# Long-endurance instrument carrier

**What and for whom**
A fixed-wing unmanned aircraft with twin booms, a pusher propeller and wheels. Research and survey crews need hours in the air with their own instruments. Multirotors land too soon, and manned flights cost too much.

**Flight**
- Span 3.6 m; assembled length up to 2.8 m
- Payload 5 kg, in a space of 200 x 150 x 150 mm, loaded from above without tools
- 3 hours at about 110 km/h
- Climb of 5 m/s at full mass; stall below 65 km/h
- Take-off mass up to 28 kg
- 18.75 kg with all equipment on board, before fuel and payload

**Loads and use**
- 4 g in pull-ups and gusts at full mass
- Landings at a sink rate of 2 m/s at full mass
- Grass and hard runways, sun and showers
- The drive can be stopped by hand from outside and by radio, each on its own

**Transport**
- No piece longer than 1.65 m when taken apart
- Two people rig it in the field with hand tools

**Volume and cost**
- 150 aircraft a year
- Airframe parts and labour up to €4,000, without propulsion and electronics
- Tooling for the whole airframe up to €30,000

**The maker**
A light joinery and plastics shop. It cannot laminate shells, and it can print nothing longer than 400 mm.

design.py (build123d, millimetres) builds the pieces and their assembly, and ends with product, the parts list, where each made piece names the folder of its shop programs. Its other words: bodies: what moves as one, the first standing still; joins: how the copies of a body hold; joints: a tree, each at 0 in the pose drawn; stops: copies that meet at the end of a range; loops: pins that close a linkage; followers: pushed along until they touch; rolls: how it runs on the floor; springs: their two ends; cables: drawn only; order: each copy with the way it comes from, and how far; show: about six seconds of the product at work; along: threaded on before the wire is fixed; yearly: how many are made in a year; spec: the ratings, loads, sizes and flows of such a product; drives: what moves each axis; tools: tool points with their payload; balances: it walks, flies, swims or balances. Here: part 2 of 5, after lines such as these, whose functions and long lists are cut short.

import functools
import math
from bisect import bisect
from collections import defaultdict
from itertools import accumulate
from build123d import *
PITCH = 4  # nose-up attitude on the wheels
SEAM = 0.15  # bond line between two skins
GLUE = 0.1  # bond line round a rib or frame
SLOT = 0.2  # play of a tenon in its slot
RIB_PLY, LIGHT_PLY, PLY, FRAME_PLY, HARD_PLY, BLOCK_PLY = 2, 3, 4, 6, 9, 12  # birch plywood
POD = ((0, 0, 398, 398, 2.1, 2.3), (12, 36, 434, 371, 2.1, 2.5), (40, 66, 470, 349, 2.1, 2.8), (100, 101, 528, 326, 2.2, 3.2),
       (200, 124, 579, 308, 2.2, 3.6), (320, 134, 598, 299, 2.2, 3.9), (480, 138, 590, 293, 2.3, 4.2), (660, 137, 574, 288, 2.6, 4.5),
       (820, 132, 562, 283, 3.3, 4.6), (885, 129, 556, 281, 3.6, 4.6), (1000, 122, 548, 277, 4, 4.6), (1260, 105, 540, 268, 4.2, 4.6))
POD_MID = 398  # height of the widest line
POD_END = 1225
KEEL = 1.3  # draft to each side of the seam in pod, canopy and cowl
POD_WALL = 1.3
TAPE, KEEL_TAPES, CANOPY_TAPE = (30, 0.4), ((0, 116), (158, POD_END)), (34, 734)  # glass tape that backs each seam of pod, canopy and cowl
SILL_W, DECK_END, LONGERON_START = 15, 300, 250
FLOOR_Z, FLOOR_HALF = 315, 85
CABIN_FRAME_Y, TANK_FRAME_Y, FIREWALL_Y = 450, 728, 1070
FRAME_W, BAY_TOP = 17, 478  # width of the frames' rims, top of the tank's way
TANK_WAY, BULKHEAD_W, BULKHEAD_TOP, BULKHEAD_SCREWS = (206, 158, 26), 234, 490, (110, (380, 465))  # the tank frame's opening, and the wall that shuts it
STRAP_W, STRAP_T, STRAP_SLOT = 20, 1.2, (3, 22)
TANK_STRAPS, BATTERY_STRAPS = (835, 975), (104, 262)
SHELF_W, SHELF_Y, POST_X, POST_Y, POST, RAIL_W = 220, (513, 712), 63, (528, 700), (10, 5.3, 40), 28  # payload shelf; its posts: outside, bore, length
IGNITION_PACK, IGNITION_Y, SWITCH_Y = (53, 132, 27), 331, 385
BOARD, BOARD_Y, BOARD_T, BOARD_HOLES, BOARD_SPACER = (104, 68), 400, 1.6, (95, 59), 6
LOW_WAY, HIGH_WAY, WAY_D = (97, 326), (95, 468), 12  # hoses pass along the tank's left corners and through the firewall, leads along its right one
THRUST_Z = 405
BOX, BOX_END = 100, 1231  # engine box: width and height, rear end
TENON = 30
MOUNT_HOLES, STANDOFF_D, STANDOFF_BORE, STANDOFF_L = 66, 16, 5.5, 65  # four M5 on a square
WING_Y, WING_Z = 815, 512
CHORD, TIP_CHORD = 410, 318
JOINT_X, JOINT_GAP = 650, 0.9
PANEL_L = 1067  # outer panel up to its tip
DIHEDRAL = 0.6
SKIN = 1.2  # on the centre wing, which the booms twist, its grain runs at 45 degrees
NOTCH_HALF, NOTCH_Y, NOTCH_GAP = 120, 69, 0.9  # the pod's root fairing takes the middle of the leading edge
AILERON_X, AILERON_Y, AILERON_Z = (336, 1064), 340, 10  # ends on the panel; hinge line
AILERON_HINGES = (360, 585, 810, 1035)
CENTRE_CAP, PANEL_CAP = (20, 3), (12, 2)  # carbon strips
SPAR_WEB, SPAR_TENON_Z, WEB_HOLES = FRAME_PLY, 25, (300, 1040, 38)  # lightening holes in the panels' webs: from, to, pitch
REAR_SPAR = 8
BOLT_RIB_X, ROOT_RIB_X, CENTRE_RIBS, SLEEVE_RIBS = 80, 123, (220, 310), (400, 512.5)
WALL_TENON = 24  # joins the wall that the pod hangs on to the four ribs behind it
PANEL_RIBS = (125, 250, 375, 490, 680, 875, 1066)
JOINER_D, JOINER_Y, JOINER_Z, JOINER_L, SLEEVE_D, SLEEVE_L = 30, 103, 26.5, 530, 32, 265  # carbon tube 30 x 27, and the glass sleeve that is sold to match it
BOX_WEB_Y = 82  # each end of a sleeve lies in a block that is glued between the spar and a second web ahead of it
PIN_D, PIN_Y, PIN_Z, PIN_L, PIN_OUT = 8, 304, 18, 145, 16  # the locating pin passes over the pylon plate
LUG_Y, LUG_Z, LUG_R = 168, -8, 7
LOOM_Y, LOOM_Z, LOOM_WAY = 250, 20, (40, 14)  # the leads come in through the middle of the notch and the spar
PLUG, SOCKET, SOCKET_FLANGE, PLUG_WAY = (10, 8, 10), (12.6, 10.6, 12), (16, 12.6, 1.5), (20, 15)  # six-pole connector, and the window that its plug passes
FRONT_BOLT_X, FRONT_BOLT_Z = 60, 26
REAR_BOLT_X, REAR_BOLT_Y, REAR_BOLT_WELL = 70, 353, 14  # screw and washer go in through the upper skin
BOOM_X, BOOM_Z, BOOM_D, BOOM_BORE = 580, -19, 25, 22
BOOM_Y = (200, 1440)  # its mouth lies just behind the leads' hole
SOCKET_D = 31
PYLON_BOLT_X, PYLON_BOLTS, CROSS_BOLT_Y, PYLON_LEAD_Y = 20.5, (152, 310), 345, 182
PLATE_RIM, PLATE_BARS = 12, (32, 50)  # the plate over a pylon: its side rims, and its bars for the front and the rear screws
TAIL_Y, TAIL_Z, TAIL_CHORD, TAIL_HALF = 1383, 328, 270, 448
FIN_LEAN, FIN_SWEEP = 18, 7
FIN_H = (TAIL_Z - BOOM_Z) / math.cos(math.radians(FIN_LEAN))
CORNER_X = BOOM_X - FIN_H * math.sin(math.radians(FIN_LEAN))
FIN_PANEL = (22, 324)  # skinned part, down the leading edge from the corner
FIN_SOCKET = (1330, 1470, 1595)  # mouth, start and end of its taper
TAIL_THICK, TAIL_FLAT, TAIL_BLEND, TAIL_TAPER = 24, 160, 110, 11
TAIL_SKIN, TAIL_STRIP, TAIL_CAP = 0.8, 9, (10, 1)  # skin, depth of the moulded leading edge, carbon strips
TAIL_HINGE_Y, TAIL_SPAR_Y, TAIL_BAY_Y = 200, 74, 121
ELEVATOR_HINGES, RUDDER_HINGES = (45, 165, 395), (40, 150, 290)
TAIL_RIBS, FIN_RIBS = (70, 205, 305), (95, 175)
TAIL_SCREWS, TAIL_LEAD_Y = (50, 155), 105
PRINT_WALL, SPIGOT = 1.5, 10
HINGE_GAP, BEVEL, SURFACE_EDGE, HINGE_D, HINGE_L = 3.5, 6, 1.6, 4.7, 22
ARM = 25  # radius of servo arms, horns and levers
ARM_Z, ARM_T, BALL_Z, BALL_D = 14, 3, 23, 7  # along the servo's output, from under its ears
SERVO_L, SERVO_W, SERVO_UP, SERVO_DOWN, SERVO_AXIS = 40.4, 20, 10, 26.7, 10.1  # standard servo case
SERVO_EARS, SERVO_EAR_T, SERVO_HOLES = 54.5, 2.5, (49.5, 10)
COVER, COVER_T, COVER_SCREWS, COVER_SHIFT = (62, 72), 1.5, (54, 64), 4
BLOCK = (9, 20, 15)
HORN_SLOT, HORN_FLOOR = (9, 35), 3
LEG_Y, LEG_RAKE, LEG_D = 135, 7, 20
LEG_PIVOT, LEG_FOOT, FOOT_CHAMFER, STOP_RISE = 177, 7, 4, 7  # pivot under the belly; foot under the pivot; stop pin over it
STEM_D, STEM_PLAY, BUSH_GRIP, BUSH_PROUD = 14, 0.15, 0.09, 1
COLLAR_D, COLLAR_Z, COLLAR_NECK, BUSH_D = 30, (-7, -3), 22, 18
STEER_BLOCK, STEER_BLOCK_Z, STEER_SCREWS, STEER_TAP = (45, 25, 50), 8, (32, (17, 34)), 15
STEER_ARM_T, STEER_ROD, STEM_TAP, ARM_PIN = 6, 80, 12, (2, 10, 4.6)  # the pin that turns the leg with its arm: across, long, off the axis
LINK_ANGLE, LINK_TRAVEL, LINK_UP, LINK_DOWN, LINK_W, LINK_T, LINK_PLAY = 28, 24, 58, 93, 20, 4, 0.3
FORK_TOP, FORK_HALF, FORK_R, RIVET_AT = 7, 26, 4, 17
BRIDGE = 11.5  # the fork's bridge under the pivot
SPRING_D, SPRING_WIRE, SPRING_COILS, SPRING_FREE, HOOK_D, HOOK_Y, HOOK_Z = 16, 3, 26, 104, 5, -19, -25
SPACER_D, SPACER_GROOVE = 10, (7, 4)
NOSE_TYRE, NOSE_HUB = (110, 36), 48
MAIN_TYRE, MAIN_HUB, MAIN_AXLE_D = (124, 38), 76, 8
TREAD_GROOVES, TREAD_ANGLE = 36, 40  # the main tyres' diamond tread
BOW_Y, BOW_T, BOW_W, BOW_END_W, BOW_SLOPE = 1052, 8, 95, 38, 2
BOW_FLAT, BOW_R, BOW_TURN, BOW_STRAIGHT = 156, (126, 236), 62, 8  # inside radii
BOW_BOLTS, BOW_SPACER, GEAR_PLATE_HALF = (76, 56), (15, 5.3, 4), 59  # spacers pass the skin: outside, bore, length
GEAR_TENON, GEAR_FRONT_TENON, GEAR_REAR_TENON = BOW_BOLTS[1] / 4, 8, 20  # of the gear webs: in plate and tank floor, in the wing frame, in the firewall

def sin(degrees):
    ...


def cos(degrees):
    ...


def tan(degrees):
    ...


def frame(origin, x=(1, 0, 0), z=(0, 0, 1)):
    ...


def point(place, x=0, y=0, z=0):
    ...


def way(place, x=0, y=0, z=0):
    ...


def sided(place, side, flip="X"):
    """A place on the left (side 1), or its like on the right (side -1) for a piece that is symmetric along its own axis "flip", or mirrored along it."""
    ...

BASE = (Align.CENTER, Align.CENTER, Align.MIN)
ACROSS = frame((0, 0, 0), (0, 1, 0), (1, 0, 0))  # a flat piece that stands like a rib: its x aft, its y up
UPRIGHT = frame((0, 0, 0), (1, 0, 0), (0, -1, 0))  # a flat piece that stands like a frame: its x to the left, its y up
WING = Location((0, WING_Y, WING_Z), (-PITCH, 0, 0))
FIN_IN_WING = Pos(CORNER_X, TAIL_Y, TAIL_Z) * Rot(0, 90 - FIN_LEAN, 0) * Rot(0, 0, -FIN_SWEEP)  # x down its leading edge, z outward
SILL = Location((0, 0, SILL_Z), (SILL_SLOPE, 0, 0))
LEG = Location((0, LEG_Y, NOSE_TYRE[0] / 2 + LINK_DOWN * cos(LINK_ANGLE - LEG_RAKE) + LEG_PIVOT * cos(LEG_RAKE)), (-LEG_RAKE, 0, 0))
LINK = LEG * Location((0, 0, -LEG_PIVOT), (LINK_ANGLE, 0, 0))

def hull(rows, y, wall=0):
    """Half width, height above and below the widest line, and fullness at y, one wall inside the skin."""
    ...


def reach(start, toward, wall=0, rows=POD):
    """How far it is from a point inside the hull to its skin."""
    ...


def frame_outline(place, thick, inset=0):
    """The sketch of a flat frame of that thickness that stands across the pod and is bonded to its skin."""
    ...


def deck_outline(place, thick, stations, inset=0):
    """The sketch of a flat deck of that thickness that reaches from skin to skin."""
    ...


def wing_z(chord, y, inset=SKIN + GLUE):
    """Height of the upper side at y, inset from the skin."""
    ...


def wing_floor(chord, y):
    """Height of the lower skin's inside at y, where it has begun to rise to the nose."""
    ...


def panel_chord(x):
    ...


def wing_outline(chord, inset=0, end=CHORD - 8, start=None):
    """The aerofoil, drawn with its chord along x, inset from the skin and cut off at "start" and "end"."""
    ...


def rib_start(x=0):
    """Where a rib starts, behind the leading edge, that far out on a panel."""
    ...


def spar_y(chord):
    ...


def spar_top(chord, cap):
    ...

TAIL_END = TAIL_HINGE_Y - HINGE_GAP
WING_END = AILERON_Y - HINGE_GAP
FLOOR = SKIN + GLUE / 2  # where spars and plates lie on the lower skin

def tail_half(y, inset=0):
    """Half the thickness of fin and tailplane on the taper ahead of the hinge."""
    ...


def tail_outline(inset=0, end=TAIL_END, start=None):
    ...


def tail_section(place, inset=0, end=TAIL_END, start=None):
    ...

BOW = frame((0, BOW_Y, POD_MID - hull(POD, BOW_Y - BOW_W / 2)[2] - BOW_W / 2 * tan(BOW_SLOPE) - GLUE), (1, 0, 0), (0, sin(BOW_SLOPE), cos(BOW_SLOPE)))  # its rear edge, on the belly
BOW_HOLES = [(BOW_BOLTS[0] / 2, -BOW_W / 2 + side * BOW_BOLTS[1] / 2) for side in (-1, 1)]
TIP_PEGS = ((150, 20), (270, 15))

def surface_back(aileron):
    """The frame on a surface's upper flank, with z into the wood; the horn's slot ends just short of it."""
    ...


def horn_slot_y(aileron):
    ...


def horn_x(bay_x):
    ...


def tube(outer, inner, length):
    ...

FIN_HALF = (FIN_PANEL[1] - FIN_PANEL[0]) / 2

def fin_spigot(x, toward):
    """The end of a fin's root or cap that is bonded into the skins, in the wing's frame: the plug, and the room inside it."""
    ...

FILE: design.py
def make_left_fin_cap():
    """The corner from fin to tailplane, in the wing's frame."""
    mitre = (90 - FIN_LEAN) / 2

    def sections(inset, start, stop):
        corner = tail_outline(inset, TAIL_END - inset).transform_geometry(Matrix([[1, 0, 0, 0], [0, 1 / cos(mitre), 0, 0], [0, 0, 1, 0], [0, 0, 0, 1]]))
        return [tail_section(Pos(TAIL_HALF + start, TAIL_Y, TAIL_Z), inset, TAIL_END - inset).outer_wire(),
                (Pos(CORNER_X, TAIL_Y, TAIL_Z) * Rot(0, mitre, 0) * ACROSS * corner).outer_wire(),
                tail_section(FIN_IN_WING * Pos(FIN_PANEL[0] - stop, 0, 0), inset, TAIL_END - inset).outer_wire()]
    plug, room = fin_spigot(FIN_PANEL[0], 1)
    with BuildPart() as cap:
        add(Solid.make_loft(sections(0, 0, 0), ruled=True))
        add(Solid.make_loft(sections(PRINT_WALL, 4, 2), ruled=True), mode=Mode.SUBTRACT)
        add(plug)
        add(room, mode=Mode.SUBTRACT)
        with BuildSketch(Plane.YZ.offset(TAIL_HALF)):
            with Locations(*((TAIL_Y + y, TAIL_Z) for y in TAIL_SCREWS)):
                Circle(4.5 / 2)
            with Locations((TAIL_Y + TAIL_LEAD_Y, TAIL_Z)):
                RectangleRounded(*PLUG_WAY, 2)
        extrude(amount=5, mode=Mode.SUBTRACT)
        with BuildSketch(Plane.YZ.offset(TAIL_HALF + 5)):
            with Locations(*((TAIL_Y + y, TAIL_Z) for y in TAIL_SCREWS)):
                Circle(4)
        extrude(amount=50, mode=Mode.SUBTRACT)  # the screws go in from outside
    return cap.part


def make_right_fin_cap():
    return mirror(make_left_fin_cap(), Plane.YZ)


def make_left_fin_root():
    """Joins the fin to its boom, in the wing's frame."""
    foot = Pos(CORNER_X, TAIL_Y, TAIL_Z) * Rot(0, 90 - FIN_LEAN, 0) * Pos(FIN_H, -FIN_H * tan(FIN_SWEEP), 0)
    axis, r, bore = Axis((BOOM_X, 0, BOOM_Z), (0, 1, 0)), SOCKET_D / 2 - 0.5, BOOM_D / 2 + GLUE
    mouth, taper, end = FIN_SOCKET

    def blade(inset, stop):
        return Solid.make_loft([tail_section(place, inset, TAIL_END - inset).outer_wire() for place in (FIN_IN_WING * Pos(FIN_PANEL[1] + stop, 0, 0), foot * Pos(-inset, 0, 0))], ruled=True)
    plug, room = fin_spigot(FIN_PANEL[1], -1)
    with BuildPart() as root:
        add(blade(0, 0))
        add(blade(PRINT_WALL, 2), mode=Mode.SUBTRACT)
        add(plug)
        add(room, mode=Mode.SUBTRACT)
        with BuildSketch(Plane((BOOM_X, 0, BOOM_Z))):
            with BuildLine():
                Polyline((3, end), (0, end), (0, mouth), (r - 1, mouth), (r, mouth + 6), (r, taper))
                TangentArc((r, taper), (3, end), tangent=(0, 1))
            make_face()
        revolve(axis=axis)
        with BuildSketch(Plane((BOOM_X, 0, BOOM_Z))):
            Polygon((0, mouth), (bore + 0.5, mouth), (bore, mouth + 0.5), (bore, BOOM_Y[1]), (BOOM_BORE / 2, BOOM_Y[1]), (BOOM_BORE / 2, BOOM_Y[1] + 3),
                    (r - 2, BOOM_Y[1] + 3), (r - 2, taper), (r - 4.5, taper + 55), (r - 10, taper + 100), (0, taper + 100), align=None)
        revolve(axis=axis, mode=Mode.SUBTRACT)
        with Locations(foot * Pos(-10, BOOM_Y[1] + 18 - foot.position.Y, 0) * ACROSS):
            Cylinder(8, 16, mode=Mode.SUBTRACT)  # the leads' way up into the fin
    return root.part


def make_right_fin_root():
    return mirror(make_left_fin_root(), Plane.YZ)


# Landing gear

def bow_line():
    """The left half of the bow's underside: ends of its arcs and straights as (x, z), down to where it hangs plumb."""
    (r1, r2), turn = BOW_R, BOW_TURN
    a = Vector(BOW_FLAT, -BOW_T)
    b = a + Vector(r1 * sin(turn), -r1 * (1 - cos(turn)))
    c = b + Vector(cos(turn), -sin(turn)) * BOW_STRAIGHT
    return a, b, c, c + Vector(r2 * (1 - sin(turn)), -r2 * cos(turn))


AXLE_Y = -BOW_END_W / 2
AXLE_Z = (MAIN_TYRE[0] / 2 - point(BOW, 0, AXLE_Y).Z) / cos(BOW_SLOPE)
BOW_X = bow_line()[-1].X
BOW_ARCS = [math.radians(a) * (r + BOW_T / 2) for a, r in zip((BOW_TURN, 90 - BOW_TURN), BOW_R)]
BOW_RUN = BOW_ARCS[0] + BOW_STRAIGHT + BOW_ARCS[1]  # length over which it tapers


def bow_section(run):
    """The bow's section at a distance along its left leg from the start of the taper."""
    a, b, c, d = bow_line()
    if run <= BOW_ARCS[0]:
        turn = BOW_TURN * run / BOW_ARCS[0]
        under = a + Vector(sin(turn), cos(turn) - 1) * BOW_R[0]
    elif run < BOW_ARCS[0] + BOW_STRAIGHT:
        turn, under = BOW_TURN, b + (c - b) * ((run - BOW_ARCS[0]) / BOW_STRAIGHT)
    else:
        turn = BOW_TURN + (90 - BOW_TURN) * (run - BOW_ARCS[0] - BOW_STRAIGHT) / BOW_ARCS[1]
        under = c + Vector(sin(turn) - sin(BOW_TURN), cos(turn) - cos(BOW_TURN)) * BOW_R[1]
    return under, turn, BOW_W + (BOW_END_W - BOW_W) * run / BOW_RUN


def make_main_bow():
    a, b, c, d = bow_line()
    out = Vector(sin(BOW_TURN), cos(BOW_TURN)) * BOW_T
    low = AXLE_Z - BOW_END_W / 2
    runs = [BOW_RUN * k / 12 for k in range(13)]
    taper = Solid.make_loft([(Pos(under.X, 0, under.Y) * Rot(0, turn, 0) * ACROSS * Pos(-width - 40, BOW_T / 2) * Rectangle(80, 3 * BOW_T)).wire()
                             for under, turn, width in map(bow_section, runs)])
    with BuildPart() as bow:
        with BuildSketch(Plane.XZ):
            with BuildLine():
                Polyline((BOW_FLAT, 0), (0, 0), (0, -BOW_T), a)
                RadiusArc(a, b, BOW_R[0])
                Line(b, c)
                RadiusArc(c, d, BOW_R[1])
                Polyline(d, (d.X, low), (d.X + BOW_T, low), (d.X + BOW_T, d.Y))
                RadiusArc(c + out, (d.X + BOW_T, d.Y), BOW_R[1] + BOW_T)
                Line(b + out, c + out)
                RadiusArc((BOW_FLAT, 0), b + out, BOW_R[0] + BOW_T)
            make_face()
        extrude(amount=BOW_W)
        add(taper, mode=Mode.SUBTRACT)
        with BuildSketch(Plane.YZ.offset(d.X - 1)):
            with Locations((0, d.Y)):
                Rectangle(BOW_W + 1, d.Y - low + 1, align=Align.MAX)
            with Locations((AXLE_Y, AXLE_Z)):
                Circle(BOW_END_W / 2, mode=Mode.SUBTRACT)
                Rectangle(BOW_END_W, 40, align=(Align.CENTER, Align.MIN), mode=Mode.SUBTRACT)
                Circle((MAIN_AXLE_D + SLOT) / 2)
        extrude(amount=BOW_T + 2, mode=Mode.SUBTRACT)
        with Locations(*BOW_HOLES):
            Hole(5.5 / 2, BOW_T)
        mirror(about=Plane.YZ)
    return bow.part


def make_nose_leg():
    r, foot, stem = LEG_D / 2, -LEG_PIVOT - LEG_FOOT, (STEM_D - STEM_PLAY) / 2
    with BuildPart() as leg:
        with BuildSketch(Plane.XZ):
            Polygon((0, foot), (r - FOOT_CHAMFER, foot), (r, foot + FOOT_CHAMFER), (r, COLLAR_Z[0] - 0.5), (r - 0.5, COLLAR_Z[0]), (stem, COLLAR_Z[0]),
                    (stem, STEM_TOP - 0.6), (stem - 0.6, STEM_TOP), (0, STEM_TOP), align=None)
        revolve(axis=Axis.Z)
        with Locations(Pos(0, 0, -LEG_PIVOT) * ACROSS):
            Cylinder(4.1 / 2, LEG_D, mode=Mode.SUBTRACT)
        with Locations(Pos(0, 0, STOP_RISE - LEG_PIVOT) * ACROSS):
            Cylinder(4 / 2, LEG_D, mode=Mode.SUBTRACT)  # stop pin
        with Locations(Pos(0, 0, HOOK_Z) * UPRIGHT):
            Cylinder(HOOK_D / 2, LEG_D, mode=Mode.SUBTRACT)  # M5
        with Locations((0, 0, STEM_TOP)):
            CounterBoreHole(3.3 / 2, 4 / 2, STEM_TAP, STEM_TAP + 3)  # M4
            with Locations((-ARM_PIN[2], 0, 0)):
                Hole(ARM_PIN[0] / 2, ARM_PIN[1] / 2 + 1)
    return leg.part


BUSH_TOP = STEER_BLOCK_Z + STEER_BLOCK[2] + BUSH_PROUD
STEM_TOP = BUSH_TOP + LINK_PLAY
STEER_ARM_Z = STEM_TOP + STEER_ARM_T / 2
LINK_X = LEG_D / 2 + LINK_PLAY
SHOULDER = Pos(FORK_TOP, 0, -BRIDGE) * Rot(0, 45, 0)  # on the fork's sloping face, x down the slope
RIVET = SHOULDER * Pos(RIVET_AT, 0, 0)


def bent_strip(path, radius):
    """The section of a strip that lies to the left of a path, bent at its corners with this inside radius."""
    path = [Vector(p) for p in path]
    ways = [(b - a).normalized() for a, b in zip(path, path[1:])]
    lefts = [Vector(-w.Y, w.X) for w in ways]
    other = [p + (m + n) * (LINK_T / (1 + m.dot(n))) for p, m, n in zip(path, lefts[:1] + lefts, lefts + lefts[-1:])]
    with BuildSketch() as strip:
        Polygon(*path, *other[::-1], align=None)
        for near, far, before, after in zip(path[1:], other[1:], ways, ways[1:]):
            inner, outer = (far, near) if before.cross(after).Z > 0 else (near, far)
            fillet(strip.vertices().sort_by_distance(outer)[0], radius + LINK_T)
            fillet(strip.vertices().sort_by_distance(inner)[0], radius)
    return strip.sketch


FORK_SIDE = [(FORK_HALF, -LINK_DOWN - LINK_W / 2), (FORK_HALF, FORK_TOP - BRIDGE - FORK_HALF), (FORK_TOP, -BRIDGE)]
FORK_PATH = FORK_SIDE + [(-x, z) for x, z in FORK_SIDE[::-1]]
LINK_TAB = point(SHOULDER, RIVET_AT + 7)
LINK_PATH = [(LINK_X, LINK_UP + LINK_W / 2), (LINK_X, FORK_TOP - BRIDGE - LINK_X), (LINK_TAB.X, LINK_TAB.Z)]


def make_fork():
    """In the link's frame: the pivot at the origin, the axle straight under it."""
    with BuildPart() as fork:
        with BuildSketch(Plane.XZ):
            add(bent_strip(FORK_PATH, FORK_R))
        extrude(amount=LINK_W / 2, both=True)
        with BuildSketch(Plane.YZ):
            SlotCenterToCenter(2 * LINK_DOWN, LINK_W, rotation=90)
            with Locations((0, -LINK_DOWN)):
                Circle(5.2 / 2, mode=Mode.SUBTRACT)
        extrude(amount=FORK_HALF + 1, both=True, mode=Mode.INTERSECT)
        with Locations(RIVET, sided(RIVET, -1)):
            Cylinder(4.1 / 2, 2 * LINK_T + 1, mode=Mode.SUBTRACT)
    return fork.part


def stop_slot():
    """The stop pin's way in a link, about the pivot; its two ends stop the stroke"""
    play = math.degrees(SLOT / 2 / STOP_RISE)
    with BuildSketch() as slot:
        SlotArc(CenterArc((0, 0), STOP_RISE, 90 - LINK_ANGLE - play, 2 * play - LINK_TRAVEL, mode=Mode.PRIVATE), 4 + SLOT)
    return slot.sketch


def make_left_link():
    with BuildPart() as link:
        with BuildSketch(Plane.XZ):
            add(bent_strip(LINK_PATH, FORK_R))
        extrude(amount=LINK_W / 2, both=True)
        with BuildSketch(Plane.YZ):
            SlotCenterToCenter(2 * LINK_UP, LINK_W, rotation=90)
            with Locations((0, 0), (0, LINK_UP)):
                Circle(4.1 / 2, mode=Mode.SUBTRACT)
            add(stop_slot(), mode=Mode.SUBTRACT)
        extrude(amount=2 * FORK_HALF, mode=Mode.INTERSECT)
        with Locations(RIVET):
            Cylinder(4.1 / 2, 2 * LINK_T + 1, mode=Mode.SUBTRACT)
    return link.part


def make_right_link():
    return mirror(make_left_link(), Plane.YZ)


def make_leg_collar():
    """The steering bush, whose flange shows under the belly."""
    top, bore, bush = BUSH_TOP, STEM_D / 2, (BUSH_D + BUSH_GRIP) / 2
    with BuildPart() as collar:
        with BuildSketch(Plane.XZ):
            Polygon((bore, COLLAR_Z[0]), (COLLAR_D / 2, COLLAR_Z[0]), (COLLAR_D / 2, COLLAR_Z[1]), (COLLAR_NECK / 2, COLLAR_Z[1]), (COLLAR_NECK / 2, STEER_BLOCK_Z),
                    (bush, STEER_BLOCK_Z), (bush, top - 0.6), (bush - 0.6, top), (bore, top), align=None)
        revolve(axis=Axis.Z)
    return collar.part


def tyre(size, hub, crown, bead, grooves=()):
    d, width = size
    with BuildSketch() as section:
        with Locations((hub / 2, 0)):
            Rectangle((d - hub) / 2, width, align=(Align.MIN, Align.CENTER))
        fillet(section.vertices().group_by(Axis.X)[-1], crown)
        fillet(section.vertices().group_by(Axis.X)[0], bead)
        for z in grooves:
            over = max(abs(z) - width / 2 + crown, 0)
            with Locations((d / 2 - crown + math.sqrt(crown ** 2 - over ** 2), z)):
                Rectangle(2.4, 1, mode=Mode.SUBTRACT)
    with BuildPart() as rubber:
        revolve(Plane.XZ * section.sketch, Axis.Z)
    return rubber.part


def wheel_hub(d, rim, boss, bore, windows):
    """Rim, web and boss; the boss runs from z = boss[0] to boss[1]."""
    with BuildPart() as hub:
        add(tube(d, d - 6, rim).moved(Pos(0, 0, -rim / 2)))
        Cylinder(d / 2 - 2, 8)
        with Locations((0, 0, boss[0])):
            Cylinder(bore / 2 + 4, boss[1] - boss[0], align=BASE)
        Cylinder(bore / 2 + 0.05, 2 * rim, mode=Mode.SUBTRACT)
        if windows:
            with PolarLocations(0.3 * d, windows):
                Cylinder(0.11 * d, 8, mode=Mode.SUBTRACT)
    return hub.part


def make_nose_tyre():
    return tyre(NOSE_TYRE, NOSE_HUB, 17, 7, (-12, -8, -4, 4, 8, 12))


def make_nose_hub():
    half = FORK_HALF - LINK_T - 0.3
    return wheel_hub(NOSE_HUB, NOSE_TYRE[1] - 6, (-half, half), 5, 0)


def make_main_tyre():
    crown, depth = 13, 1
    smooth = tyre(MAIN_TYRE, MAIN_HUB, crown, 4)
    with BuildPart() as rubber:
        add(smooth)
        for lean in (TREAD_ANGLE, -TREAD_ANGLE):
            with PolarLocations(MAIN_TYRE[0] / 2 - depth, TREAD_GROOVES), Locations(Rot(lean, 0, 0)):
                Box(2 * depth, 1, MAIN_TYRE[1], align=(Align.MIN, Align.CENTER, Align.CENTER), mode=Mode.SUBTRACT)
    return rubber.part


MAIN_BOSS = (-17.5, 12.5)  # inboard and outboard face


def make_main_hub():
    return wheel_hub(MAIN_HUB, MAIN_TYRE[1] - 3, MAIN_BOSS, MAIN_AXLE_D, 6)


# Ribs and spars; flat pieces lie about z = 0

def plate(sketch, thick):
    with BuildPart() as flat:
        extrude(Pos(0, 0, -thick / 2) * sketch, thick, dir=(0, 0, 1))
    return flat.part


def stick(length, width, height):
    with BuildPart() as stock:
        Box(length, width, height)
    return stock.part


def web_middle(chord, cap):
    return (FLOOR + spar_top(chord, cap)) / 2


def cap_notches(chord, cap, wider=0):
    y = spar_y(chord)
    with BuildSketch() as notches:
        with Locations((y, FLOOR + cap[1] + GLUE)):
            Rectangle(cap[0] + 2 * SLOT + wider, 20, align=(Align.CENTER, Align.MAX))
        with Locations((y, spar_top(chord, cap) - cap[1] - GLUE)):
            Rectangle(cap[0] + 2 * SLOT + wider, 20, align=(Align.CENTER, Align.MIN))
    return notches.sketch


def wing_rib(chord, cap, start, window, holes=(), nose_window=False):
    """A rib with notches for the spar caps, a half lap for each web, a window from y to y, and holes (y, z, d); the sleeve's hole comes with the second web's lap."""
    y, depth = spar_y(chord), wing_z(chord, window[1]) - FLOOR
    laps = [(y, SPAR_WEB)] + [(BOX_WEB_Y - LIGHT_PLY / 2, LIGHT_PLY) for hole in holes if hole[2] == SLEEVE_D]
    with BuildSketch() as rib:
        add(wing_outline(chord, SKIN + GLUE, WING_END - REAR_SPAR - GLUE, start))
        add(cap_notches(chord, cap), mode=Mode.SUBTRACT)
        for lap_y, web in laps:
            with Locations((lap_y, web_middle(chord, cap) + GLUE)):
                Rectangle(web + 2 * SLOT, 60, align=(Align.CENTER, Align.MAX), mode=Mode.SUBTRACT)
        if nose_window:
            with Locations((y - cap[0] / 2 - 0.08 * chord, 0.062 * chord)):
                SlotOverall(0.105 * chord, 0.07 * chord, mode=Mode.SUBTRACT)
        with Locations((sum(window) / 2, FLOOR + depth / 2 + 2)):
            SlotOverall(window[1] - window[0], depth - 9, mode=Mode.SUBTRACT)
        for hole_y, hole_z, d in holes:
            with Locations((hole_y, hole_z)):
                Circle(d / 2 + GLUE, mode=Mode.SUBTRACT)
    return rib.sketch


LEAD_WINDOW = (208, 290)


def make_centre_rib():
    return plate(wing_rib(CHORD, CENTRE_CAP, rib_start(), (165, LEAD_WINDOW[1]), nose_window=True), LIGHT_PLY)


def make_sleeve_rib():
    return plate(wing_rib(CHORD, CENTRE_CAP, rib_start(), LEAD_WINDOW, [(JOINER_Y, JOINER_Z, SLEEVE_D)]), LIGHT_PLY)


def make_root_rib():
    """Closes the notch at the side, and takes the end of its wall."""
    with BuildSketch() as rib:
        add(wing_rib(CHORD, CENTRE_CAP, rib_start(), LEAD_WINDOW))
        with Locations((NOTCH_Y + HARD_PLY / 2, WALL_Z)):
            Rectangle(HARD_PLY + 2 * SLOT, WALL_TENON + SLOT, mode=Mode.SUBTRACT)
    return plate(rib.sketch, FRAME_PLY)


def make_bolt_rib():
    """Runs from a front wing screw over the spar to the rear one; its tenon passes through the notch wall."""
    with BuildSketch() as rib:
        add(wing_rib(CHORD, CENTRE_CAP, NOTCH_Y + HARD_PLY + GLUE / 2, LEAD_WINDOW))
        with Locations((NOTCH_Y + SLOT, WALL_Z)):
            Rectangle(HARD_PLY + 1, WALL_TENON, align=(Align.MIN, Align.CENTER))
    return plate(rib.sketch, FRAME_PLY)


def make_rib_doubler():
    """Backs a bolt rib round its lead window, and leaves the leads a smaller one."""
    with BuildSketch() as doubler:
        add(wing_outline(CHORD, SKIN + GLUE, LEAD_WINDOW[1] + 20, LEAD_WINDOW[0] - 20))
        with Locations((LOOM_Y, LOOM_Z)):
            SlotOverall(*LOOM_WAY, mode=Mode.SUBTRACT)
    return plate(doubler.sketch, FRAME_PLY)


def panel_rib(number):
    x = PANEL_RIBS[number - 1]
    chord, drop = panel_chord(x), x * tan(DIHEDRAL)
    holes = [(JOINER_Y, JOINER_Z - drop, SLEEVE_D)] * (x < SLEEVE_L) + [(PIN_Y, PIN_Z - drop, PIN_D)] * (x < PIN_L)
    if number == len(PANEL_RIBS):
        return plate(wing_rib(chord, PANEL_CAP, rib_start(x), (206, 250), [(y, z, 7.8) for y, z in TIP_PEGS], True), RIB_PLY)
    window = LEAD_WINDOW if holes else (spar_y(chord) + 20, 300)
    return plate(wing_rib(panel_chord(x + RIB_PLY / 2), PANEL_CAP, rib_start(x), window, holes, not holes), RIB_PLY)


def make_panel_rib_1():
    return panel_rib(1)


def make_panel_rib_2():
    return panel_rib(2)


def make_panel_rib_3():
    return panel_rib(3)


def make_panel_rib_4():
    return panel_rib(4)


def make_panel_rib_5():
    return panel_rib(5)


def make_panel_rib_6():
    return panel_rib(6)


def make_panel_rib_7():
    return panel_rib(7)


def joint_rib(lead_way):
    """Its lug hangs through the skin for the lock screw."""
    with BuildSketch() as rib:
        add(wing_outline(CHORD - 0.4, SKIN + GLUE, CHORD - 12, rib_start(PLY)))
        with Locations((LUG_Y, LUG_Z / 2 + 2)):
            SlotCenterToCenter(4 - LUG_Z, 2 * LUG_R, rotation=90)
        for y, z, d in ((LUG_Y, LUG_Z, 4.1), (JOINER_Y, JOINER_Z, SLEEVE_D), (PIN_Y, PIN_Z, PIN_D), (42, 20, 18), (208, 24, 24)):
            with Locations((y, z)):
                Circle(d / 2 + GLUE, mode=Mode.SUBTRACT)
        with Locations((LOOM_Y, LOOM_Z)):
            Rectangle(*lead_way, mode=Mode.SUBTRACT)
        with Locations((spar_y(CHORD), SPAR_TENON_Z)):
            Rectangle(SPAR_WEB + 3 * SLOT, TENON + SLOT, mode=Mode.SUBTRACT)
    return plate(rib.sketch, PLY)


def make_joint_rib():
    return joint_rib((SOCKET[0] + SLOT, SOCKET[1] + SLOT))


def make_panel_root_rib():
    return joint_rib(PLUG_WAY)


def joiner_block(chords, cap, drop=0):
    """Takes one end of a sleeve, and fills the box from web to web and skin to skin; chords: at its inner and outer face."""
    y, shift = spar_y(chords[0]), spar_y(chords[1]) - spar_y(chords[0])
    with BuildSketch() as block:
        add(wing_outline(chords[1], SKIN + GLUE, y - SPAR_WEB / 2 - GLUE / 2, BOX_WEB_Y + GLUE / 2))
        add(cap_notches(chords[1], cap, 2 * shift), mode=Mode.SUBTRACT)
        with Locations((JOINER_Y, JOINER_Z - drop)):
            Circle(SLEEVE_D / 2 + GLUE + (BLOCK_PLY / 2 * tan(DIHEDRAL) if drop else 0), mode=Mode.SUBTRACT)
    return plate(block.sketch, BLOCK_PLY)

CENTRE_BLOCKS = (SLEEVE_RIBS[0] - (LIGHT_PLY + BLOCK_PLY + GLUE) / 2, JOINT_X - PLY - (BLOCK_PLY + GLUE) / 2)
PANEL_BLOCKS = (PLY - JOINT_GAP + 0.55 + BLOCK_PLY / 2, PANEL_RIBS[1] + (RIB_PLY + BLOCK_PLY + GLUE) / 2)


def panel_block(x):
    return joiner_block([panel_chord(x + side * BLOCK_PLY / 2) for side in (-1, 1)], PANEL_CAP, x * tan(DIHEDRAL))


def make_centre_joiner_block():
    return joiner_block((CHORD, CHORD), CENTRE_CAP)


def make_inner_joiner_block():
    return panel_block(PANEL_BLOCKS[0])


def make_outer_joiner_block():
    return panel_block(PANEL_BLOCKS[1])


def make_aileron_rib():
    with BuildSketch() as rib:
        add(wing_outline(panel_chord(AILERON_X[0]), SKIN + GLUE, CHORD - 12))
        with Locations((WING_END + GLUE, 0)):
            Rectangle(CHORD, 200, align=(Align.MAX, Align.CENTER), mode=Mode.SUBTRACT)
    return plate(rib.sketch, LIGHT_PLY)


def spar_web(ends, lows, tops, ribs, tenons=()):
    """The sketch of a web from end to end and between these heights, with a half lap from above for each rib (place, height of the lap, thickness)
    and tenons for the joint ribs."""
    with BuildSketch() as web:
        Polygon(*zip(ends, lows), *zip(ends[::-1], tops[::-1]), align=None)
        for x in tenons:
            with Locations((x, SPAR_TENON_Z)):
                Rectangle(2 * (PLY - SLOT), TENON)
        for x, z, thick in ribs:
            with Locations((x, z)):
                Rectangle(thick + 2 * SLOT, 60, align=(Align.CENTER, Align.MIN), mode=Mode.SUBTRACT)
    return web.sketch


CENTRE_HALF = JOINT_X - PLY - GLUE
PANEL_ROOT = PLY - JOINT_GAP + 0.8
SPAR_SWEEP = math.degrees(math.atan((spar_y(TIP_CHORD) - spar_y(CHORD)) / PANEL_L))
PANEL_SPAR = Pos(0, spar_y(CHORD), 0) * Rot(0, 0, SPAR_SWEEP)
SPAR_ENDS = (PANEL_ROOT / cos(SPAR_SWEEP), (PANEL_L - 0.6) / cos(SPAR_SWEEP))
SPAR_TOPS = [spar_top(panel_chord(x), PANEL_CAP) for x in (PANEL_ROOT, PANEL_L)]
CENTRE_REAR_H = round(wing_z(CHORD, WING_END) - FLOOR - 0.05, 1)


def make_centre_spar_cap():
    return stick(2 * CENTRE_HALF, *CENTRE_CAP)


def make_centre_spar_web():
    top, lap = spar_top(CHORD, CENTRE_CAP) - CENTRE_CAP[1], web_middle(CHORD, CENTRE_CAP) - GLUE
    ribs = [(BOLT_RIB_X, FRAME_PLY), (ROOT_RIB_X, FRAME_PLY), *((x, LIGHT_PLY) for x in CENTRE_RIBS + SLEEVE_RIBS)]
    with BuildSketch() as web:
        add(spar_web((-CENTRE_HALF, CENTRE_HALF), (FLOOR + CENTRE_CAP[1] + GLUE / 2,) * 2, (top - GLUE / 2,) * 2,
                     [(side * x, lap, thick) for x, thick in ribs for side in (1, -1)], (-CENTRE_HALF, CENTRE_HALF)))
        with Locations((0, LOOM_Z)):
            SlotOverall(*LOOM_WAY, mode=Mode.SUBTRACT)
    return plate(web.sketch, SPAR_WEB)


def make_centre_box_web():
    laps = [(x, web_middle(CHORD, CENTRE_CAP) - GLUE, LIGHT_PLY) for x in SLEEVE_RIBS]
    return plate(spar_web((JOINT_X - SLEEVE_L - 6, CENTRE_HALF), (FLOOR,) * 2, (wing_z(CHORD, BOX_WEB_Y - LIGHT_PLY),) * 2, laps), LIGHT_PLY)


def make_centre_rear_spar():
    return stick(2 * CENTRE_HALF, REAR_SPAR, CENTRE_REAR_H)


def make_panel_spar_cap():
    return stick(round(SPAR_ENDS[1] - SPAR_ENDS[0] - 0.5), *PANEL_CAP)


def make_panel_spar_web():
    laps = [(x / cos(SPAR_SWEEP), web_middle(panel_chord(x), PANEL_CAP) - GLUE, RIB_PLY) for x in PANEL_RIBS]
    with BuildSketch() as web:
        add(spar_web(SPAR_ENDS, (FLOOR + PANEL_CAP[1] + GLUE / 2,) * 2, [z - PANEL_CAP[1] - GLUE / 2 for z in SPAR_TOPS], laps, SPAR_ENDS[:1]))
        for x in range(*WEB_HOLES):
            if min(abs(x - rib) for rib in PANEL_RIBS) > WEB_HOLES[2] / 2:
                middle = web_middle(panel_chord(x), PANEL_CAP)
                with Locations((x, middle)):
                    Circle(round(0.55 * middle), mode=Mode.SUBTRACT)
    return plate(web.sketch, SPAR_WEB)


def make_panel_box_web():
    ends, front = (PANEL_ROOT, SLEEVE_L + 6), BOX_WEB_Y - LIGHT_PLY
    laps = [(x, web_middle(panel_chord(x), PANEL_CAP) - GLUE, RIB_PLY) for x in PANEL_RIBS if x < SLEEVE_L]
    return plate(spar_web(ends, [wing_floor(panel_chord(x), front) for x in ends], [wing_z(panel_chord(x), front, SKIN) for x in ends], laps), LIGHT_PLY)


def hinge_spar(ends, low, tops, hinges, hinge_z):
    with BuildSketch() as spar:
        Polygon((ends[0], low), (ends[1], low), (ends[1], tops[1]), (ends[0], tops[0]), align=None)
        with Locations(*((x, hinge_z) for x in hinges)):
            Circle(HINGE_D / 2 + 0.05, mode=Mode.SUBTRACT)
    return plate(spar.sketch, REAR_SPAR)


def make_panel_rear_spar():
    ends = (PANEL_ROOT, PANEL_L - GLUE)
    return hinge_spar(ends, FLOOR, [wing_z(panel_chord(x), WING_END) for x in ends], AILERON_HINGES, AILERON_Z)


def bolt_plate(width, length, thick, holes, d, window=None, window_y=0):
    with BuildSketch() as flat:
        RectangleRounded(width, length, 2)
        with Locations(*holes):
            Circle(d / 2, mode=Mode.SUBTRACT)
        if window:
            with Locations((0, window_y)):
                RectangleRounded(*window, 10, mode=Mode.SUBTRACT)
    return plate(flat.sketch, thick)


TEE_NUTS = {4: (8, 15, 1.1, 5.3), 5: (8, 17, 1.2, 6.5), 6: (9, 19, 1.3, 7.7)}  # height, flange, sheet, barrel
NOTCH_WALL_H = wing_z(CHORD, NOTCH_Y) - FLOOR - 0.2
WALL_Z = FLOOR + 0.2 + NOTCH_WALL_H / 2


def make_notch_wall():
    with BuildSketch() as wall:
        Rectangle(2 * ROOT_RIB_X - FRAME_PLY - GLUE, NOTCH_WALL_H)
        Rectangle(2 * ROOT_RIB_X + FRAME_PLY, WALL_TENON)
        RectangleRounded(70, 24, 10, mode=Mode.SUBTRACT)
        with GridLocations(2 * BOLT_RIB_X, 0, 2, 1):
            Rectangle(FRAME_PLY + 2 * SLOT, WALL_TENON + SLOT, mode=Mode.SUBTRACT)
        with Locations(*((side * FRONT_BOLT_X, FRONT_BOLT_Z - WALL_Z) for side in (1, -1))):
            Circle(TEE_NUTS[6][3] / 2, mode=Mode.SUBTRACT)
    return plate(wall.sketch, HARD_PLY)


def make_wing_bolt_plate():
    return bolt_plate(2 * REAR_BOLT_X + 50, 2 * (REAR_BOLT_Y - WING_END - GLUE), FRAME_PLY, [(REAR_BOLT_X, 0), (-REAR_BOLT_X, 0)], 6.6)


def make_pylon_plate():
    half = (PYLON_BOLTS[1] - PYLON_BOLTS[0]) / 2
    width, length = 2 * (CENTRE_HALF - BOOM_X), 2 * (half + PLATE_RIM)  # from the last centre rib to the joint rib
    return bolt_plate(width, length, BLOCK_PLY, [(x * PYLON_BOLT_X, y * half) for x in (1, -1) for y in (1, -1)], TEE_NUTS[4][3],
                      (width - 2 * PLATE_RIM, length - sum(PLATE_BARS)), (PLATE_BARS[0] - PLATE_BARS[1]) / 2)


TAIL_INSIDE = TAIL_SKIN + GLUE
TAIL_WEB = TAIL_THICK / 2 - TAIL_INSIDE - TAIL_CAP[1] - GLUE / 2  # half its height, between the caps
TAIL_REAR_H = tail_half(TAIL_END, TAIL_INSIDE)
TAIL_INNER_HALF = TAIL_HALF - HARD_PLY - GLUE


def make_tail_rib():
    with BuildSketch() as rib:
        add(tail_outline(TAIL_INSIDE, TAIL_END - REAR_SPAR - GLUE, TAIL_STRIP + GLUE))
        with Locations(*((TAIL_SPAR_Y, side * (TAIL_WEB + 2)) for side in (1, -1))):
            Rectangle(TAIL_CAP[0] + 2 * SLOT, 4, mode=Mode.SUBTRACT)
        with Locations((TAIL_SPAR_Y, GLUE)):
            Rectangle(LIGHT_PLY + SLOT, TAIL_THICK, align=(Align.CENTER, Align.MAX), mode=Mode.SUBTRACT)
        with Locations((TAIL_BAY_Y + 6, 0)):
            SlotOverall(84, 13, mode=Mode.SUBTRACT)
        with Locations((44, 0)):
            SlotOverall(36, 10, mode=Mode.SUBTRACT)
    return plate(rib.sketch, RIB_PLY)


def make_tailplane_end_rib():
    with BuildSketch() as rib:
        add(tail_outline(TAIL_INSIDE, TAIL_END, TAIL_STRIP + GLUE))
        with Locations(*((y, 0) for y in TAIL_SCREWS)):
            Circle(TEE_NUTS[4][3] / 2, mode=Mode.SUBTRACT)
        with Locations((TAIL_LEAD_Y, 0)):
            Rectangle(SOCKET[0] + SLOT, SOCKET[1] + SLOT, mode=Mode.SUBTRACT)
    return plate(rib.sketch, HARD_PLY)


def make_tailplane_spar():
    laps = [(side * x, -GLUE, RIB_PLY) for x in TAIL_RIBS for side in (1, -1)]
    return plate(spar_web((-TAIL_INNER_HALF, TAIL_INNER_HALF), (-TAIL_WEB,) * 2, (TAIL_WEB,) * 2, laps), LIGHT_PLY)


TAILPLANE_CAP_L, FIN_CAP_L = math.floor(2 * TAIL_INNER_HALF), math.floor(2 * (FIN_HALF - SPIGOT - SLOT))


def make_tailplane_spar_cap():
    return stick(TAILPLANE_CAP_L, *TAIL_CAP)


def make_fin_spar_cap():
    return stick(FIN_CAP_L, *TAIL_CAP)


def make_tailplane_rear_spar():
    return hinge_spar((-TAIL_INNER_HALF, TAIL_INNER_HALF), -TAIL_REAR_H, (TAIL_REAR_H,) * 2, [side * x for x in ELEVATOR_HINGES for side in (1, -1)], 0)


def make_fin_spar():
    tenon = TAIL_THICK / 2 - TAIL_INSIDE - PRINT_WALL - GLUE
    with BuildSketch() as spar:
        with Locations((sum(FIN_PANEL) / 2, 0)):
            Rectangle(2 * (FIN_HALF - SPIGOT - SLOT), 2 * TAIL_WEB)
            Rectangle(2 * FIN_HALF, 2 * tenon)  # its ends reach into root and cap
        with Locations(*((x, -GLUE) for x in FIN_RIBS)):
            Rectangle(RIB_PLY + 2 * SLOT, TAIL_THICK, align=(Align.CENTER, Align.MIN), mode=Mode.SUBTRACT)
    return plate(spar.sketch, LIGHT_PLY)


def make_fin_rear_spar():
    return hinge_spar((FIN_PANEL[0] + GLUE, FIN_PANEL[1] - GLUE), -TAIL_REAR_H, (TAIL_REAR_H,) * 2, RUDDER_HINGES, 0)


# Servo bays and linkages

def make_servo_frame():
    with BuildSketch() as rim:
        RectangleRounded(COVER[0] + 8, COVER[1] + 10, 4)
        with BuildSketch(mode=Mode.SUBTRACT) as opening:
            Rectangle(COVER[0] - 12, COVER[1] - 9)
            chamfer(opening.vertices(), 8)
        with GridLocations(*COVER_SCREWS, 2, 2):
            Circle(1.6 / 2, mode=Mode.SUBTRACT)
    return plate(rim.sketch, FRAME_PLY)


def make_servo_cover():
    with BuildSketch() as cover:
        RectangleRounded(*COVER, 3)
        with GridLocations(*COVER_SCREWS, 2, 2):
            Circle(2.4 / 2, mode=Mode.SUBTRACT)
        with Locations((horn_x(0), SERVO_L / 2 - SERVO_AXIS)):
            SlotOverall(28, 5, rotation=90, mode=Mode.SUBTRACT)
    return plate(cover.sketch, COVER_T)


def make_servo_block():
    with BuildPart() as block:
        Box(*BLOCK, align=(Align.CENTER, Align.CENTER, Align.MAX))
        with GridLocations(0, SERVO_HOLES[1], 1, 2):
            Hole(1.6 / 2)
    return block.part


def control_horn(aileron):
    """About the hinge line: x aft, y into the surface; its tab stands on the floor of the slot."""
    half, depth = (HORN_SLOT[1] - HORN_SLOT[0] - ARM_T - SLOT) / 2, 19 if aileron else 12
    tab = [point(surface_back(aileron), 0, horn_slot_y(aileron) + y, HORN_FLOOR + z) for y, z in ((half, depth - 6), (half, GLUE / 2), (-half, GLUE / 2), (-half, depth))]
    with BuildSketch() as horn:
        Polygon((-2.6, 3.7 - ARM), (2.4, -3.8 - ARM), *((p.Y, p.Z) for p in tab), align=None)
        with Locations((0, -ARM)):
            Circle(4.6)
            Circle(3.1 / 2, mode=Mode.SUBTRACT)
    return plate(horn.sketch, ARM_T)


def make_aileron_horn():
    return control_horn(True)


def make_tail_horn():
    return control_horn(False)


def make_steering_arm():
    with BuildPart() as arm:
        with BuildSketch(Plane.XY.offset(-STEER_ARM_T / 2)):
            Circle(10)
            with Locations((ARM / 2, 0)):
                SlotCenterToCenter(ARM, 10)
            Circle(4.1 / 2, mode=Mode.SUBTRACT)
            with Locations((-ARM_PIN[2], 0)):
                Circle((ARM_PIN[0] + 0.1) / 2, mode=Mode.SUBTRACT)
            with Locations((ARM, 0)):
                Circle(3 / 2, mode=Mode.SUBTRACT)  # M3
        extrude(amount=STEER_ARM_T)
    return arm.part


STEER_HOLES = [(side * STEER_SCREWS[0] / 2, z) for side in (1, -1) for z in STEER_SCREWS[1]]
STEER_BACK = STEER_BLOCK[1] / 2


def make_steering_block():
    with BuildPart() as block:
        with Locations((0, 0, STEER_BLOCK_Z)):
            Box(*STEER_BLOCK, align=BASE)
        Cylinder(BUSH_D / 2, 200, mode=Mode.SUBTRACT)
        with Locations(*(Pos(x, STEER_BACK, z) * Rot(-90, 0, 0) for x, z in STEER_HOLES)):
            CounterBoreHole(3.3 / 2, 4 / 2, STEER_TAP, STEER_TAP + 3)  # M4
    return block.part


def make_spring_spacer():
    with BuildPart() as spacer:
        add(tube(SPACER_D, 4.1, 2 * LINK_X).moved(Pos(0, 0, -LINK_X)))
        add(tube(SPACER_D, *SPACER_GROOVE).moved(Pos(0, 0, -SPACER_GROOVE[1] / 2)), mode=Mode.SUBTRACT)  # groove for the spring's eye
    return spacer.part


SPRING_ENDS = (point(LEG, 0, HOOK_Y, HOOK_Z), point(LINK, 0, 0, LINK_UP))
SPRING_L = round((SPRING_ENDS[1] - SPRING_ENDS[0]).length + (HOOK_D + SPACER_GROOVE[0]) / 2, 1)  # inside its eyes, which go round the far sides of screw and spacer


def make_nose_spring():
    return tube(SPRING_D, SPRING_D - 2 * SPRING_WIRE, SPRING_L)


def make_engine_standoff():
    with BuildPart() as standoff:
        add(tube(STANDOFF_D, STANDOFF_BORE, STANDOFF_L))
        chamfer(standoff.edges().filter_by(GeomType.CIRCLE).sort_by(SortBy.RADIUS)[-2:], 0.5)
    return standoff.part


# Frames and decks of the pod

def meets(place, thick, other, z=0):
    """How high an upright frame may reach under the plane z of another place."""
    plane = Plane(other * Pos(0, 0, z))
    return min((plane.origin - point(place, 0, 0, face)).dot(plane.z_dir) / way(place, y=1).dot(plane.z_dir) for face in (-thick / 2, thick / 2))


def cut_above(y):
    with BuildSketch() as above:
        with Locations((0, y)):
            Rectangle(400, 400, align=(Align.CENTER, Align.MIN))
    return above.sketch


STEER_SERVO = LEG * frame((0, STEER_ROD, STEER_ARM_Z + STEER_ARM_T / 2 - ARM_Z - ARM_T), (0, 1, 0))
TRAY_Z = STEER_ARM_Z + STEER_ARM_T / 2 - ARM_Z - ARM_T - PLY / 2
TRAY = LEG * Pos(0, 0, TRAY_Z)
TRAY_TENON_X = 55
NOSE_FRAME = LEG * Pos(0, STEER_BACK + FRAME_PLY / 2, 0) * UPRIGHT
WING_FRAME = WING * Pos(0, NOTCH_Y - FRAME_PLY / 2, 0) * UPRIGHT
FIREWALL = Pos(0, FIREWALL_Y + HARD_PLY / 2, 0) * UPRIGHT
GEAR_PLATE = BOW * Pos(0, 0, BOW_SPACER[2] + HARD_PLY / 2)
GEAR_WEB_X, GEAR_WEB_TOP, GEAR_FRONT_Z = GEAR_PLATE_HALF - BLOCK_PLY / 2, FLOOR_Z - GLUE / 2, FLOOR_Z - 10
GEAR_FINGERS = [BOW_HOLES[1][1] + (1 - 2 * k) * GEAR_TENON for k in range(7)]  # along the gear plate, each bolt between two of them
FLOOR_TENONS = [BOW_Y + y for y in GEAR_FINGERS if abs(BOW_Y + y - TANK_STRAPS[1]) > STRAP_W]  # above them, but for the strap's way
WING_PLATE = WING * Pos(0, 0, -HARD_PLY / 2)
BOX_TENONS = [(side * (BOX - PLY) / 2, 0, PLY, TENON) for side in (1, -1)] + [(0, side * (BOX - PLY) / 2, TENON, PLY) for side in (1, -1)]


def mortise(x, y, width, height):
    """A routed slot whose round ends touch the corners of a tenon."""
    with BuildSketch() as slot:
        with Locations((x, y)):
            SlotCenterToCenter(max(width, height) - 1, PLY + SLOT, rotation=90 * (height > width))
    return slot.sketch


def make_nose_frame():
    with BuildSketch() as wall:
        add(frame_outline(NOSE_FRAME, FRAME_PLY))
        add(cut_above(meets(NOSE_FRAME, FRAME_PLY, SILL, -LIGHT_PLY - GLUE / 2)), mode=Mode.SUBTRACT)
        with Locations((0, TRAY_Z + 27)):
            RectangleRounded(150, 32, 10, mode=Mode.SUBTRACT)  # the steering rod's way
        with Locations(*STEER_HOLES):
            Circle(4.5 / 2, mode=Mode.SUBTRACT)
        with Locations((TRAY_TENON_X, TRAY_Z), (-TRAY_TENON_X, TRAY_Z)):
            Rectangle(TENON + SLOT, PLY + SLOT, mode=Mode.SUBTRACT)
    return plate(wall.sketch, FRAME_PLY)


def make_steering_tray():
    front, case = STEER_BACK + FRAME_PLY, STEER_ROD + SERVO_AXIS - SERVO_L / 2
    with BuildSketch() as tray:
        add(deck_outline(TRAY, PLY, [front + k * 23 for k in range(5)]))
        with Locations((TRAY_TENON_X, front), (-TRAY_TENON_X, front)):
            Rectangle(TENON, 2 * FRAME_PLY)
        with Locations((0, case)):
            Rectangle(SERVO_W + 0.5, SERVO_L + 0.5, mode=Mode.SUBTRACT)
            with GridLocations(SERVO_HOLES[1], SERVO_HOLES[0], 2, 2):
                Circle(1.6 / 2, mode=Mode.SUBTRACT)
            with GridLocations(116, 0, 2, 1):
                RectangleRounded(56, 54, 12, mode=Mode.SUBTRACT)
    return plate(tray.sketch, PLY)


def taped_frame(place, thick):
    """The outline of a frame that stands over the keel's tape."""
    with BuildSketch() as wall:
        add(frame_outline(place, thick))
        add(cut_above(POD_MID - hull(POD, place.position.Y, POD_WALL)[2] + TAPE[1] + TAPE[0] / 2 * tan(KEEL) + 2 * GLUE), mode=Mode.INTERSECT)
    return wall.sketch


def floor_notch():
    with BuildSketch() as notch:
        with Locations((0, FLOOR_Z)):
            Rectangle(2 * FLOOR_HALF + SLOT, 40, align=(Align.CENTER, Align.MIN))
    return notch.sketch


CABIN_FRAME, TANK_FRAME = (Pos(0, y, 0) * UPRIGHT for y in (CABIN_FRAME_Y, TANK_FRAME_Y))
LONGERON = SILL * Pos(0, 0, -LIGHT_PLY - (GLUE + FRAME_PLY) / 2)
BULKHEAD_HOLES = [(side * BULKHEAD_SCREWS[0], z) for side in (1, -1) for z in BULKHEAD_SCREWS[1]]


def make_cabin_frame():
    with BuildSketch() as opening:
        add(frame_outline(CABIN_FRAME, PLY, FRAME_W))
        add(cut_above(FLOOR_Z), mode=Mode.INTERSECT)
        add(floor_notch())
    with BuildSketch() as wall:
        add(taped_frame(CABIN_FRAME, PLY))
        add(opening.sketch, mode=Mode.SUBTRACT)
        add(cut_above(meets(CABIN_FRAME, PLY, LONGERON, -(FRAME_PLY + GLUE) / 2)), mode=Mode.SUBTRACT)
    return plate(wall.sketch, PLY)


def make_tank_frame():
    level = meets(TANK_FRAME, 0, LONGERON)
    inner = reach((0, TANK_FRAME_Y, level), (1, 0, 0), POD_WALL + GLUE + SILL_W) - 2 * SLOT
    with BuildSketch() as wall:
        add(taped_frame(TANK_FRAME, FRAME_PLY))
        add(cut_above(BULKHEAD_TOP), mode=Mode.SUBTRACT)
        add(floor_notch(), mode=Mode.SUBTRACT)
        with Locations((0, FLOOR_Z + PLY)):
            RectangleRounded(*TANK_WAY, align=(Align.CENTER, Align.MIN), mode=Mode.SUBTRACT)
        with Locations((inner + SILL_W, level), (-inner - SILL_W, level)):
            Rectangle(2 * SILL_W, FRAME_PLY + 2 * SLOT, mode=Mode.SUBTRACT)
        with Locations(*BULKHEAD_HOLES):
            Circle(1.6 / 2, mode=Mode.SUBTRACT)
    return plate(wall.sketch, FRAME_PLY)


def make_tank_bulkhead():
    """Parts the tank bay from the cabin and its electrics; it comes off for the tank."""
    with BuildSketch() as wall:
        with Locations((0, FLOOR_Z + PLY)):
            RectangleRounded(BULKHEAD_W, BULKHEAD_TOP - FLOOR_Z - PLY, 6, align=(Align.CENTER, Align.MIN))
        with Locations(*BULKHEAD_HOLES):
            Circle(2.4 / 2, mode=Mode.SUBTRACT)
    return plate(wall.sketch, LIGHT_PLY)


def make_longeron():
    """Runs under the sill from the nose deck, past the canopy's corner and through the tank frame, to the wing frame."""
    end = math.floor(meets(LONGERON, FRAME_PLY, WING_FRAME, FRAME_PLY / 2))
    stations = [LONGERON_START + (end - LONGERON_START) * k / 14 for k in range(15)]
    with BuildSketch() as rail:
        add(deck_outline(LONGERON, FRAME_PLY, stations))
        add(deck_outline(LONGERON, FRAME_PLY, [stations[0] - 9, *stations[1:-1], stations[-1] + 9], SILL_W), mode=Mode.SUBTRACT)
        Rectangle(400, 2 * POD_END, align=(Align.MAX, Align.CENTER), mode=Mode.SUBTRACT)
    return plate(rail.sketch, FRAME_PLY)


def gear_notch(place, thick, routed=False):
    top = max(meets(place * Pos(0, 0, face), 0, GEAR_PLATE, HARD_PLY / 2 + GLUE / 2) for face in (-thick / 2, thick / 2))
    with BuildSketch() as notch:
        with Locations((0, top)):
            Rectangle(2 * GEAR_PLATE_HALF + SLOT, 30, align=(Align.CENTER, Align.MAX))
        if routed:
            with Locations(*((side * (GEAR_PLATE_HALF - 2.1), top - 2.2) for side in (1, -1))):
                Circle(3.2)
    return notch.sketch


def make_wing_frame():
    """Rises into the root fairing and takes the wing's two front screws."""
    low, high = (meets(WING_FRAME, FRAME_PLY, Pos(0, 0, z)) for z in (FLOOR_Z - GLUE / 2, BAY_TOP))
    with BuildSketch() as opening:
        add(frame_outline(WING_FRAME, FRAME_PLY, FRAME_W))
        add(cut_above(low), mode=Mode.INTERSECT)
        add(cut_above(high), mode=Mode.SUBTRACT)
    with BuildSketch() as wall:
        add(frame_outline(WING_FRAME, FRAME_PLY))
        add(cut_above(-SEAM), mode=Mode.SUBTRACT)
        with Locations((0, -5)):
            Rectangle(2 * NOTCH_HALF - 9, 5 + wing_z(CHORD, NOTCH_Y - FRAME_PLY, POD_WALL + GLUE), align=(Align.CENTER, Align.MIN))
        add(opening.sketch, mode=Mode.SUBTRACT)
        add(gear_notch(WING_FRAME, FRAME_PLY), mode=Mode.SUBTRACT)
        with Locations(*((side * GEAR_WEB_X, meets(WING_FRAME, 0, Pos(0, 0, GEAR_FRONT_Z))) for side in (1, -1))):
            Rectangle(BLOCK_PLY + SLOT, GEAR_FRONT_TENON + FRAME_PLY * tan(PITCH) + SLOT, mode=Mode.SUBTRACT)
        with Locations((FRONT_BOLT_X, FRONT_BOLT_Z), (-FRONT_BOLT_X, FRONT_BOLT_Z)):
            Circle(6.6 / 2, mode=Mode.SUBTRACT)
        with Locations((0, 6)):
            RectangleRounded(76, 48, 12, mode=Mode.SUBTRACT)
    return plate(wall.sketch, FRAME_PLY)


def make_firewall():
    with BuildSketch() as wall:
        add(frame_outline(FIREWALL, HARD_PLY))
        add(cut_above(meets(FIREWALL, HARD_PLY, WING, -SEAM)), mode=Mode.SUBTRACT)
        add(gear_notch(FIREWALL, HARD_PLY, routed=True), mode=Mode.SUBTRACT)
        for x, y, width, height in BOX_TENONS + [(side * 55, FLOOR_Z + PLY / 2 - THRUST_Z, TENON, PLY) for side in (1, -1)]:
            add(mortise(x, THRUST_Z + y, width, height), mode=Mode.SUBTRACT)
        with Locations(*((side * GEAR_WEB_X, GEAR_WEB_TOP - GEAR_REAR_TENON - SLOT / 2) for side in (1, -1))):
            Rectangle(BLOCK_PLY + SLOT, GEAR_REAR_TENON + SLOT, align=(Align.CENTER, Align.MIN), mode=Mode.SUBTRACT)  # open to the tank floor's slot
            with Locations((BLOCK_PLY / 2 - 1, 1.1), (1 - BLOCK_PLY / 2, 1.1)):
                Circle(1.6, mode=Mode.SUBTRACT)  # corner reliefs
        with Locations(*((side * x, z) for x, z in (LOW_WAY, HIGH_WAY) for side in (1, -1))):
            Circle(WAY_D / 2, mode=Mode.SUBTRACT)
    return plate(wall.sketch, HARD_PLY)


def make_gear_plate():
    front, back = WING_Y + NOTCH_Y - 24 - BOW_Y, FIREWALL_Y + HARD_PLY - BOW_Y
    with BuildSketch() as flat:
        with Locations((0, (front + back) / 2)):
            Rectangle(2 * GEAR_PLATE_HALF, back - front)
        with Locations((0, (front - BOW_W) / 2)):
            RectangleRounded(64, 50, 14, mode=Mode.SUBTRACT)
        with Locations(*((side * GEAR_WEB_X, y) for y in GEAR_FINGERS for side in (1, -1))):
            Rectangle(BLOCK_PLY + SLOT, GEAR_TENON + SLOT, mode=Mode.SUBTRACT)
        with Locations(*((side * x, y) for x, y in BOW_HOLES for side in (1, -1))):
            Circle(TEE_NUTS[5][3] / 2, mode=Mode.SUBTRACT)
    return plate(flat.sketch, HARD_PLY)


def behind_wing_frame(z):
    return WING_Y + NOTCH_Y / cos(PITCH) - (WING_Z - z) * tan(PITCH) + GLUE


def make_gear_web():
    """Tenoned into gear plate, tank floor, wing frame and firewall: a box that takes the twist of a landing on one wheel."""
    top, back = GEAR_WEB_TOP, FIREWALL_Y - GLUE
    ends = (behind_wing_frame(2 * GEAR_FRONT_Z - top), back)
    feet = [(y, meets(Pos(0, y, 0) * UPRIGHT, 0, GEAR_PLATE, HARD_PLY / 2 + GLUE / 2)) for y in ends]
    fingers = [point(GEAR_PLATE, 0, y, HARD_PLY / 2 + GLUE) for y in GEAR_FINGERS]
    with BuildSketch() as web:
        Polygon(*feet, (back, top), (behind_wing_frame(top), top), align=None)
        with Locations(*((finger.Y, finger.Z) for finger in fingers)):
            Rectangle(GEAR_TENON, 2 * HARD_PLY, rotation=-BOW_SLOPE)
        with Locations(*((y, top) for y in FLOOR_TENONS)):
            Rectangle(GEAR_TENON, 2 * PLY)
        with Locations((behind_wing_frame(GEAR_FRONT_Z), GEAR_FRONT_Z)):
            Rectangle(2 * FRAME_PLY, GEAR_FRONT_TENON)
        with Locations((back, top - GEAR_REAR_TENON / 2)):
            Rectangle(2 * HARD_PLY, GEAR_REAR_TENON)
        with Locations((TANK_STRAPS[1], top)):
            SlotOverall(STRAP_W + 8, 6, mode=Mode.SUBTRACT)
    return plate(web.sketch, BLOCK_PLY)


POSTS = [(side * POST_X, y) for side in (1, -1) for y in POST_Y]


def make_cabin_floor():
    with BuildSketch() as floor:
        with Locations((0, (DECK_END + TANK_FRAME_Y) / 2)):
            RectangleRounded(2 * FLOOR_HALF, TANK_FRAME_Y - DECK_END - SLOT, 3)
        with Locations((0, BOARD_Y)):
            with GridLocations(*BOARD_HOLES, 2, 2):
                Circle(2.1 / 2, mode=Mode.SUBTRACT)
        with Locations(*POSTS):
            Circle(5.5 / 2, mode=Mode.SUBTRACT)
        with Locations((0, IGNITION_Y)):
            with GridLocations(IGNITION_PACK[1] + STRAP_SLOT[0] - SLOT, 0, 2, 1):
                Rectangle(*STRAP_SLOT, mode=Mode.SUBTRACT)
    return plate(floor.sketch, PLY)


RAIL_ENDS = (CABIN_FRAME_Y + PLY / 2 + GLUE, TANK_FRAME_Y - FRAME_PLY / 2 - GLUE)
RAIL_Y = sum(RAIL_ENDS) / 2


def make_floor_rail():
    return bolt_plate(RAIL_W, RAIL_ENDS[1] - RAIL_ENDS[0], HARD_PLY, [(0, y - RAIL_Y) for y in POST_Y], TEE_NUTS[5][3])


BOARD_POSTS = [(x * BOARD_HOLES[0] / 2, y * BOARD_HOLES[1] / 2) for x in (1, -1) for y in (1, -1)]


def make_board_pad():
    """Doubles the floor under the servo board's screws."""
    return bolt_plate(BOARD[0] + 10, BOARD[1] + 10, HARD_PLY, BOARD_POSTS, 2.1, (BOARD_HOLES[0] - 14, BOARD_HOLES[1] - 2))
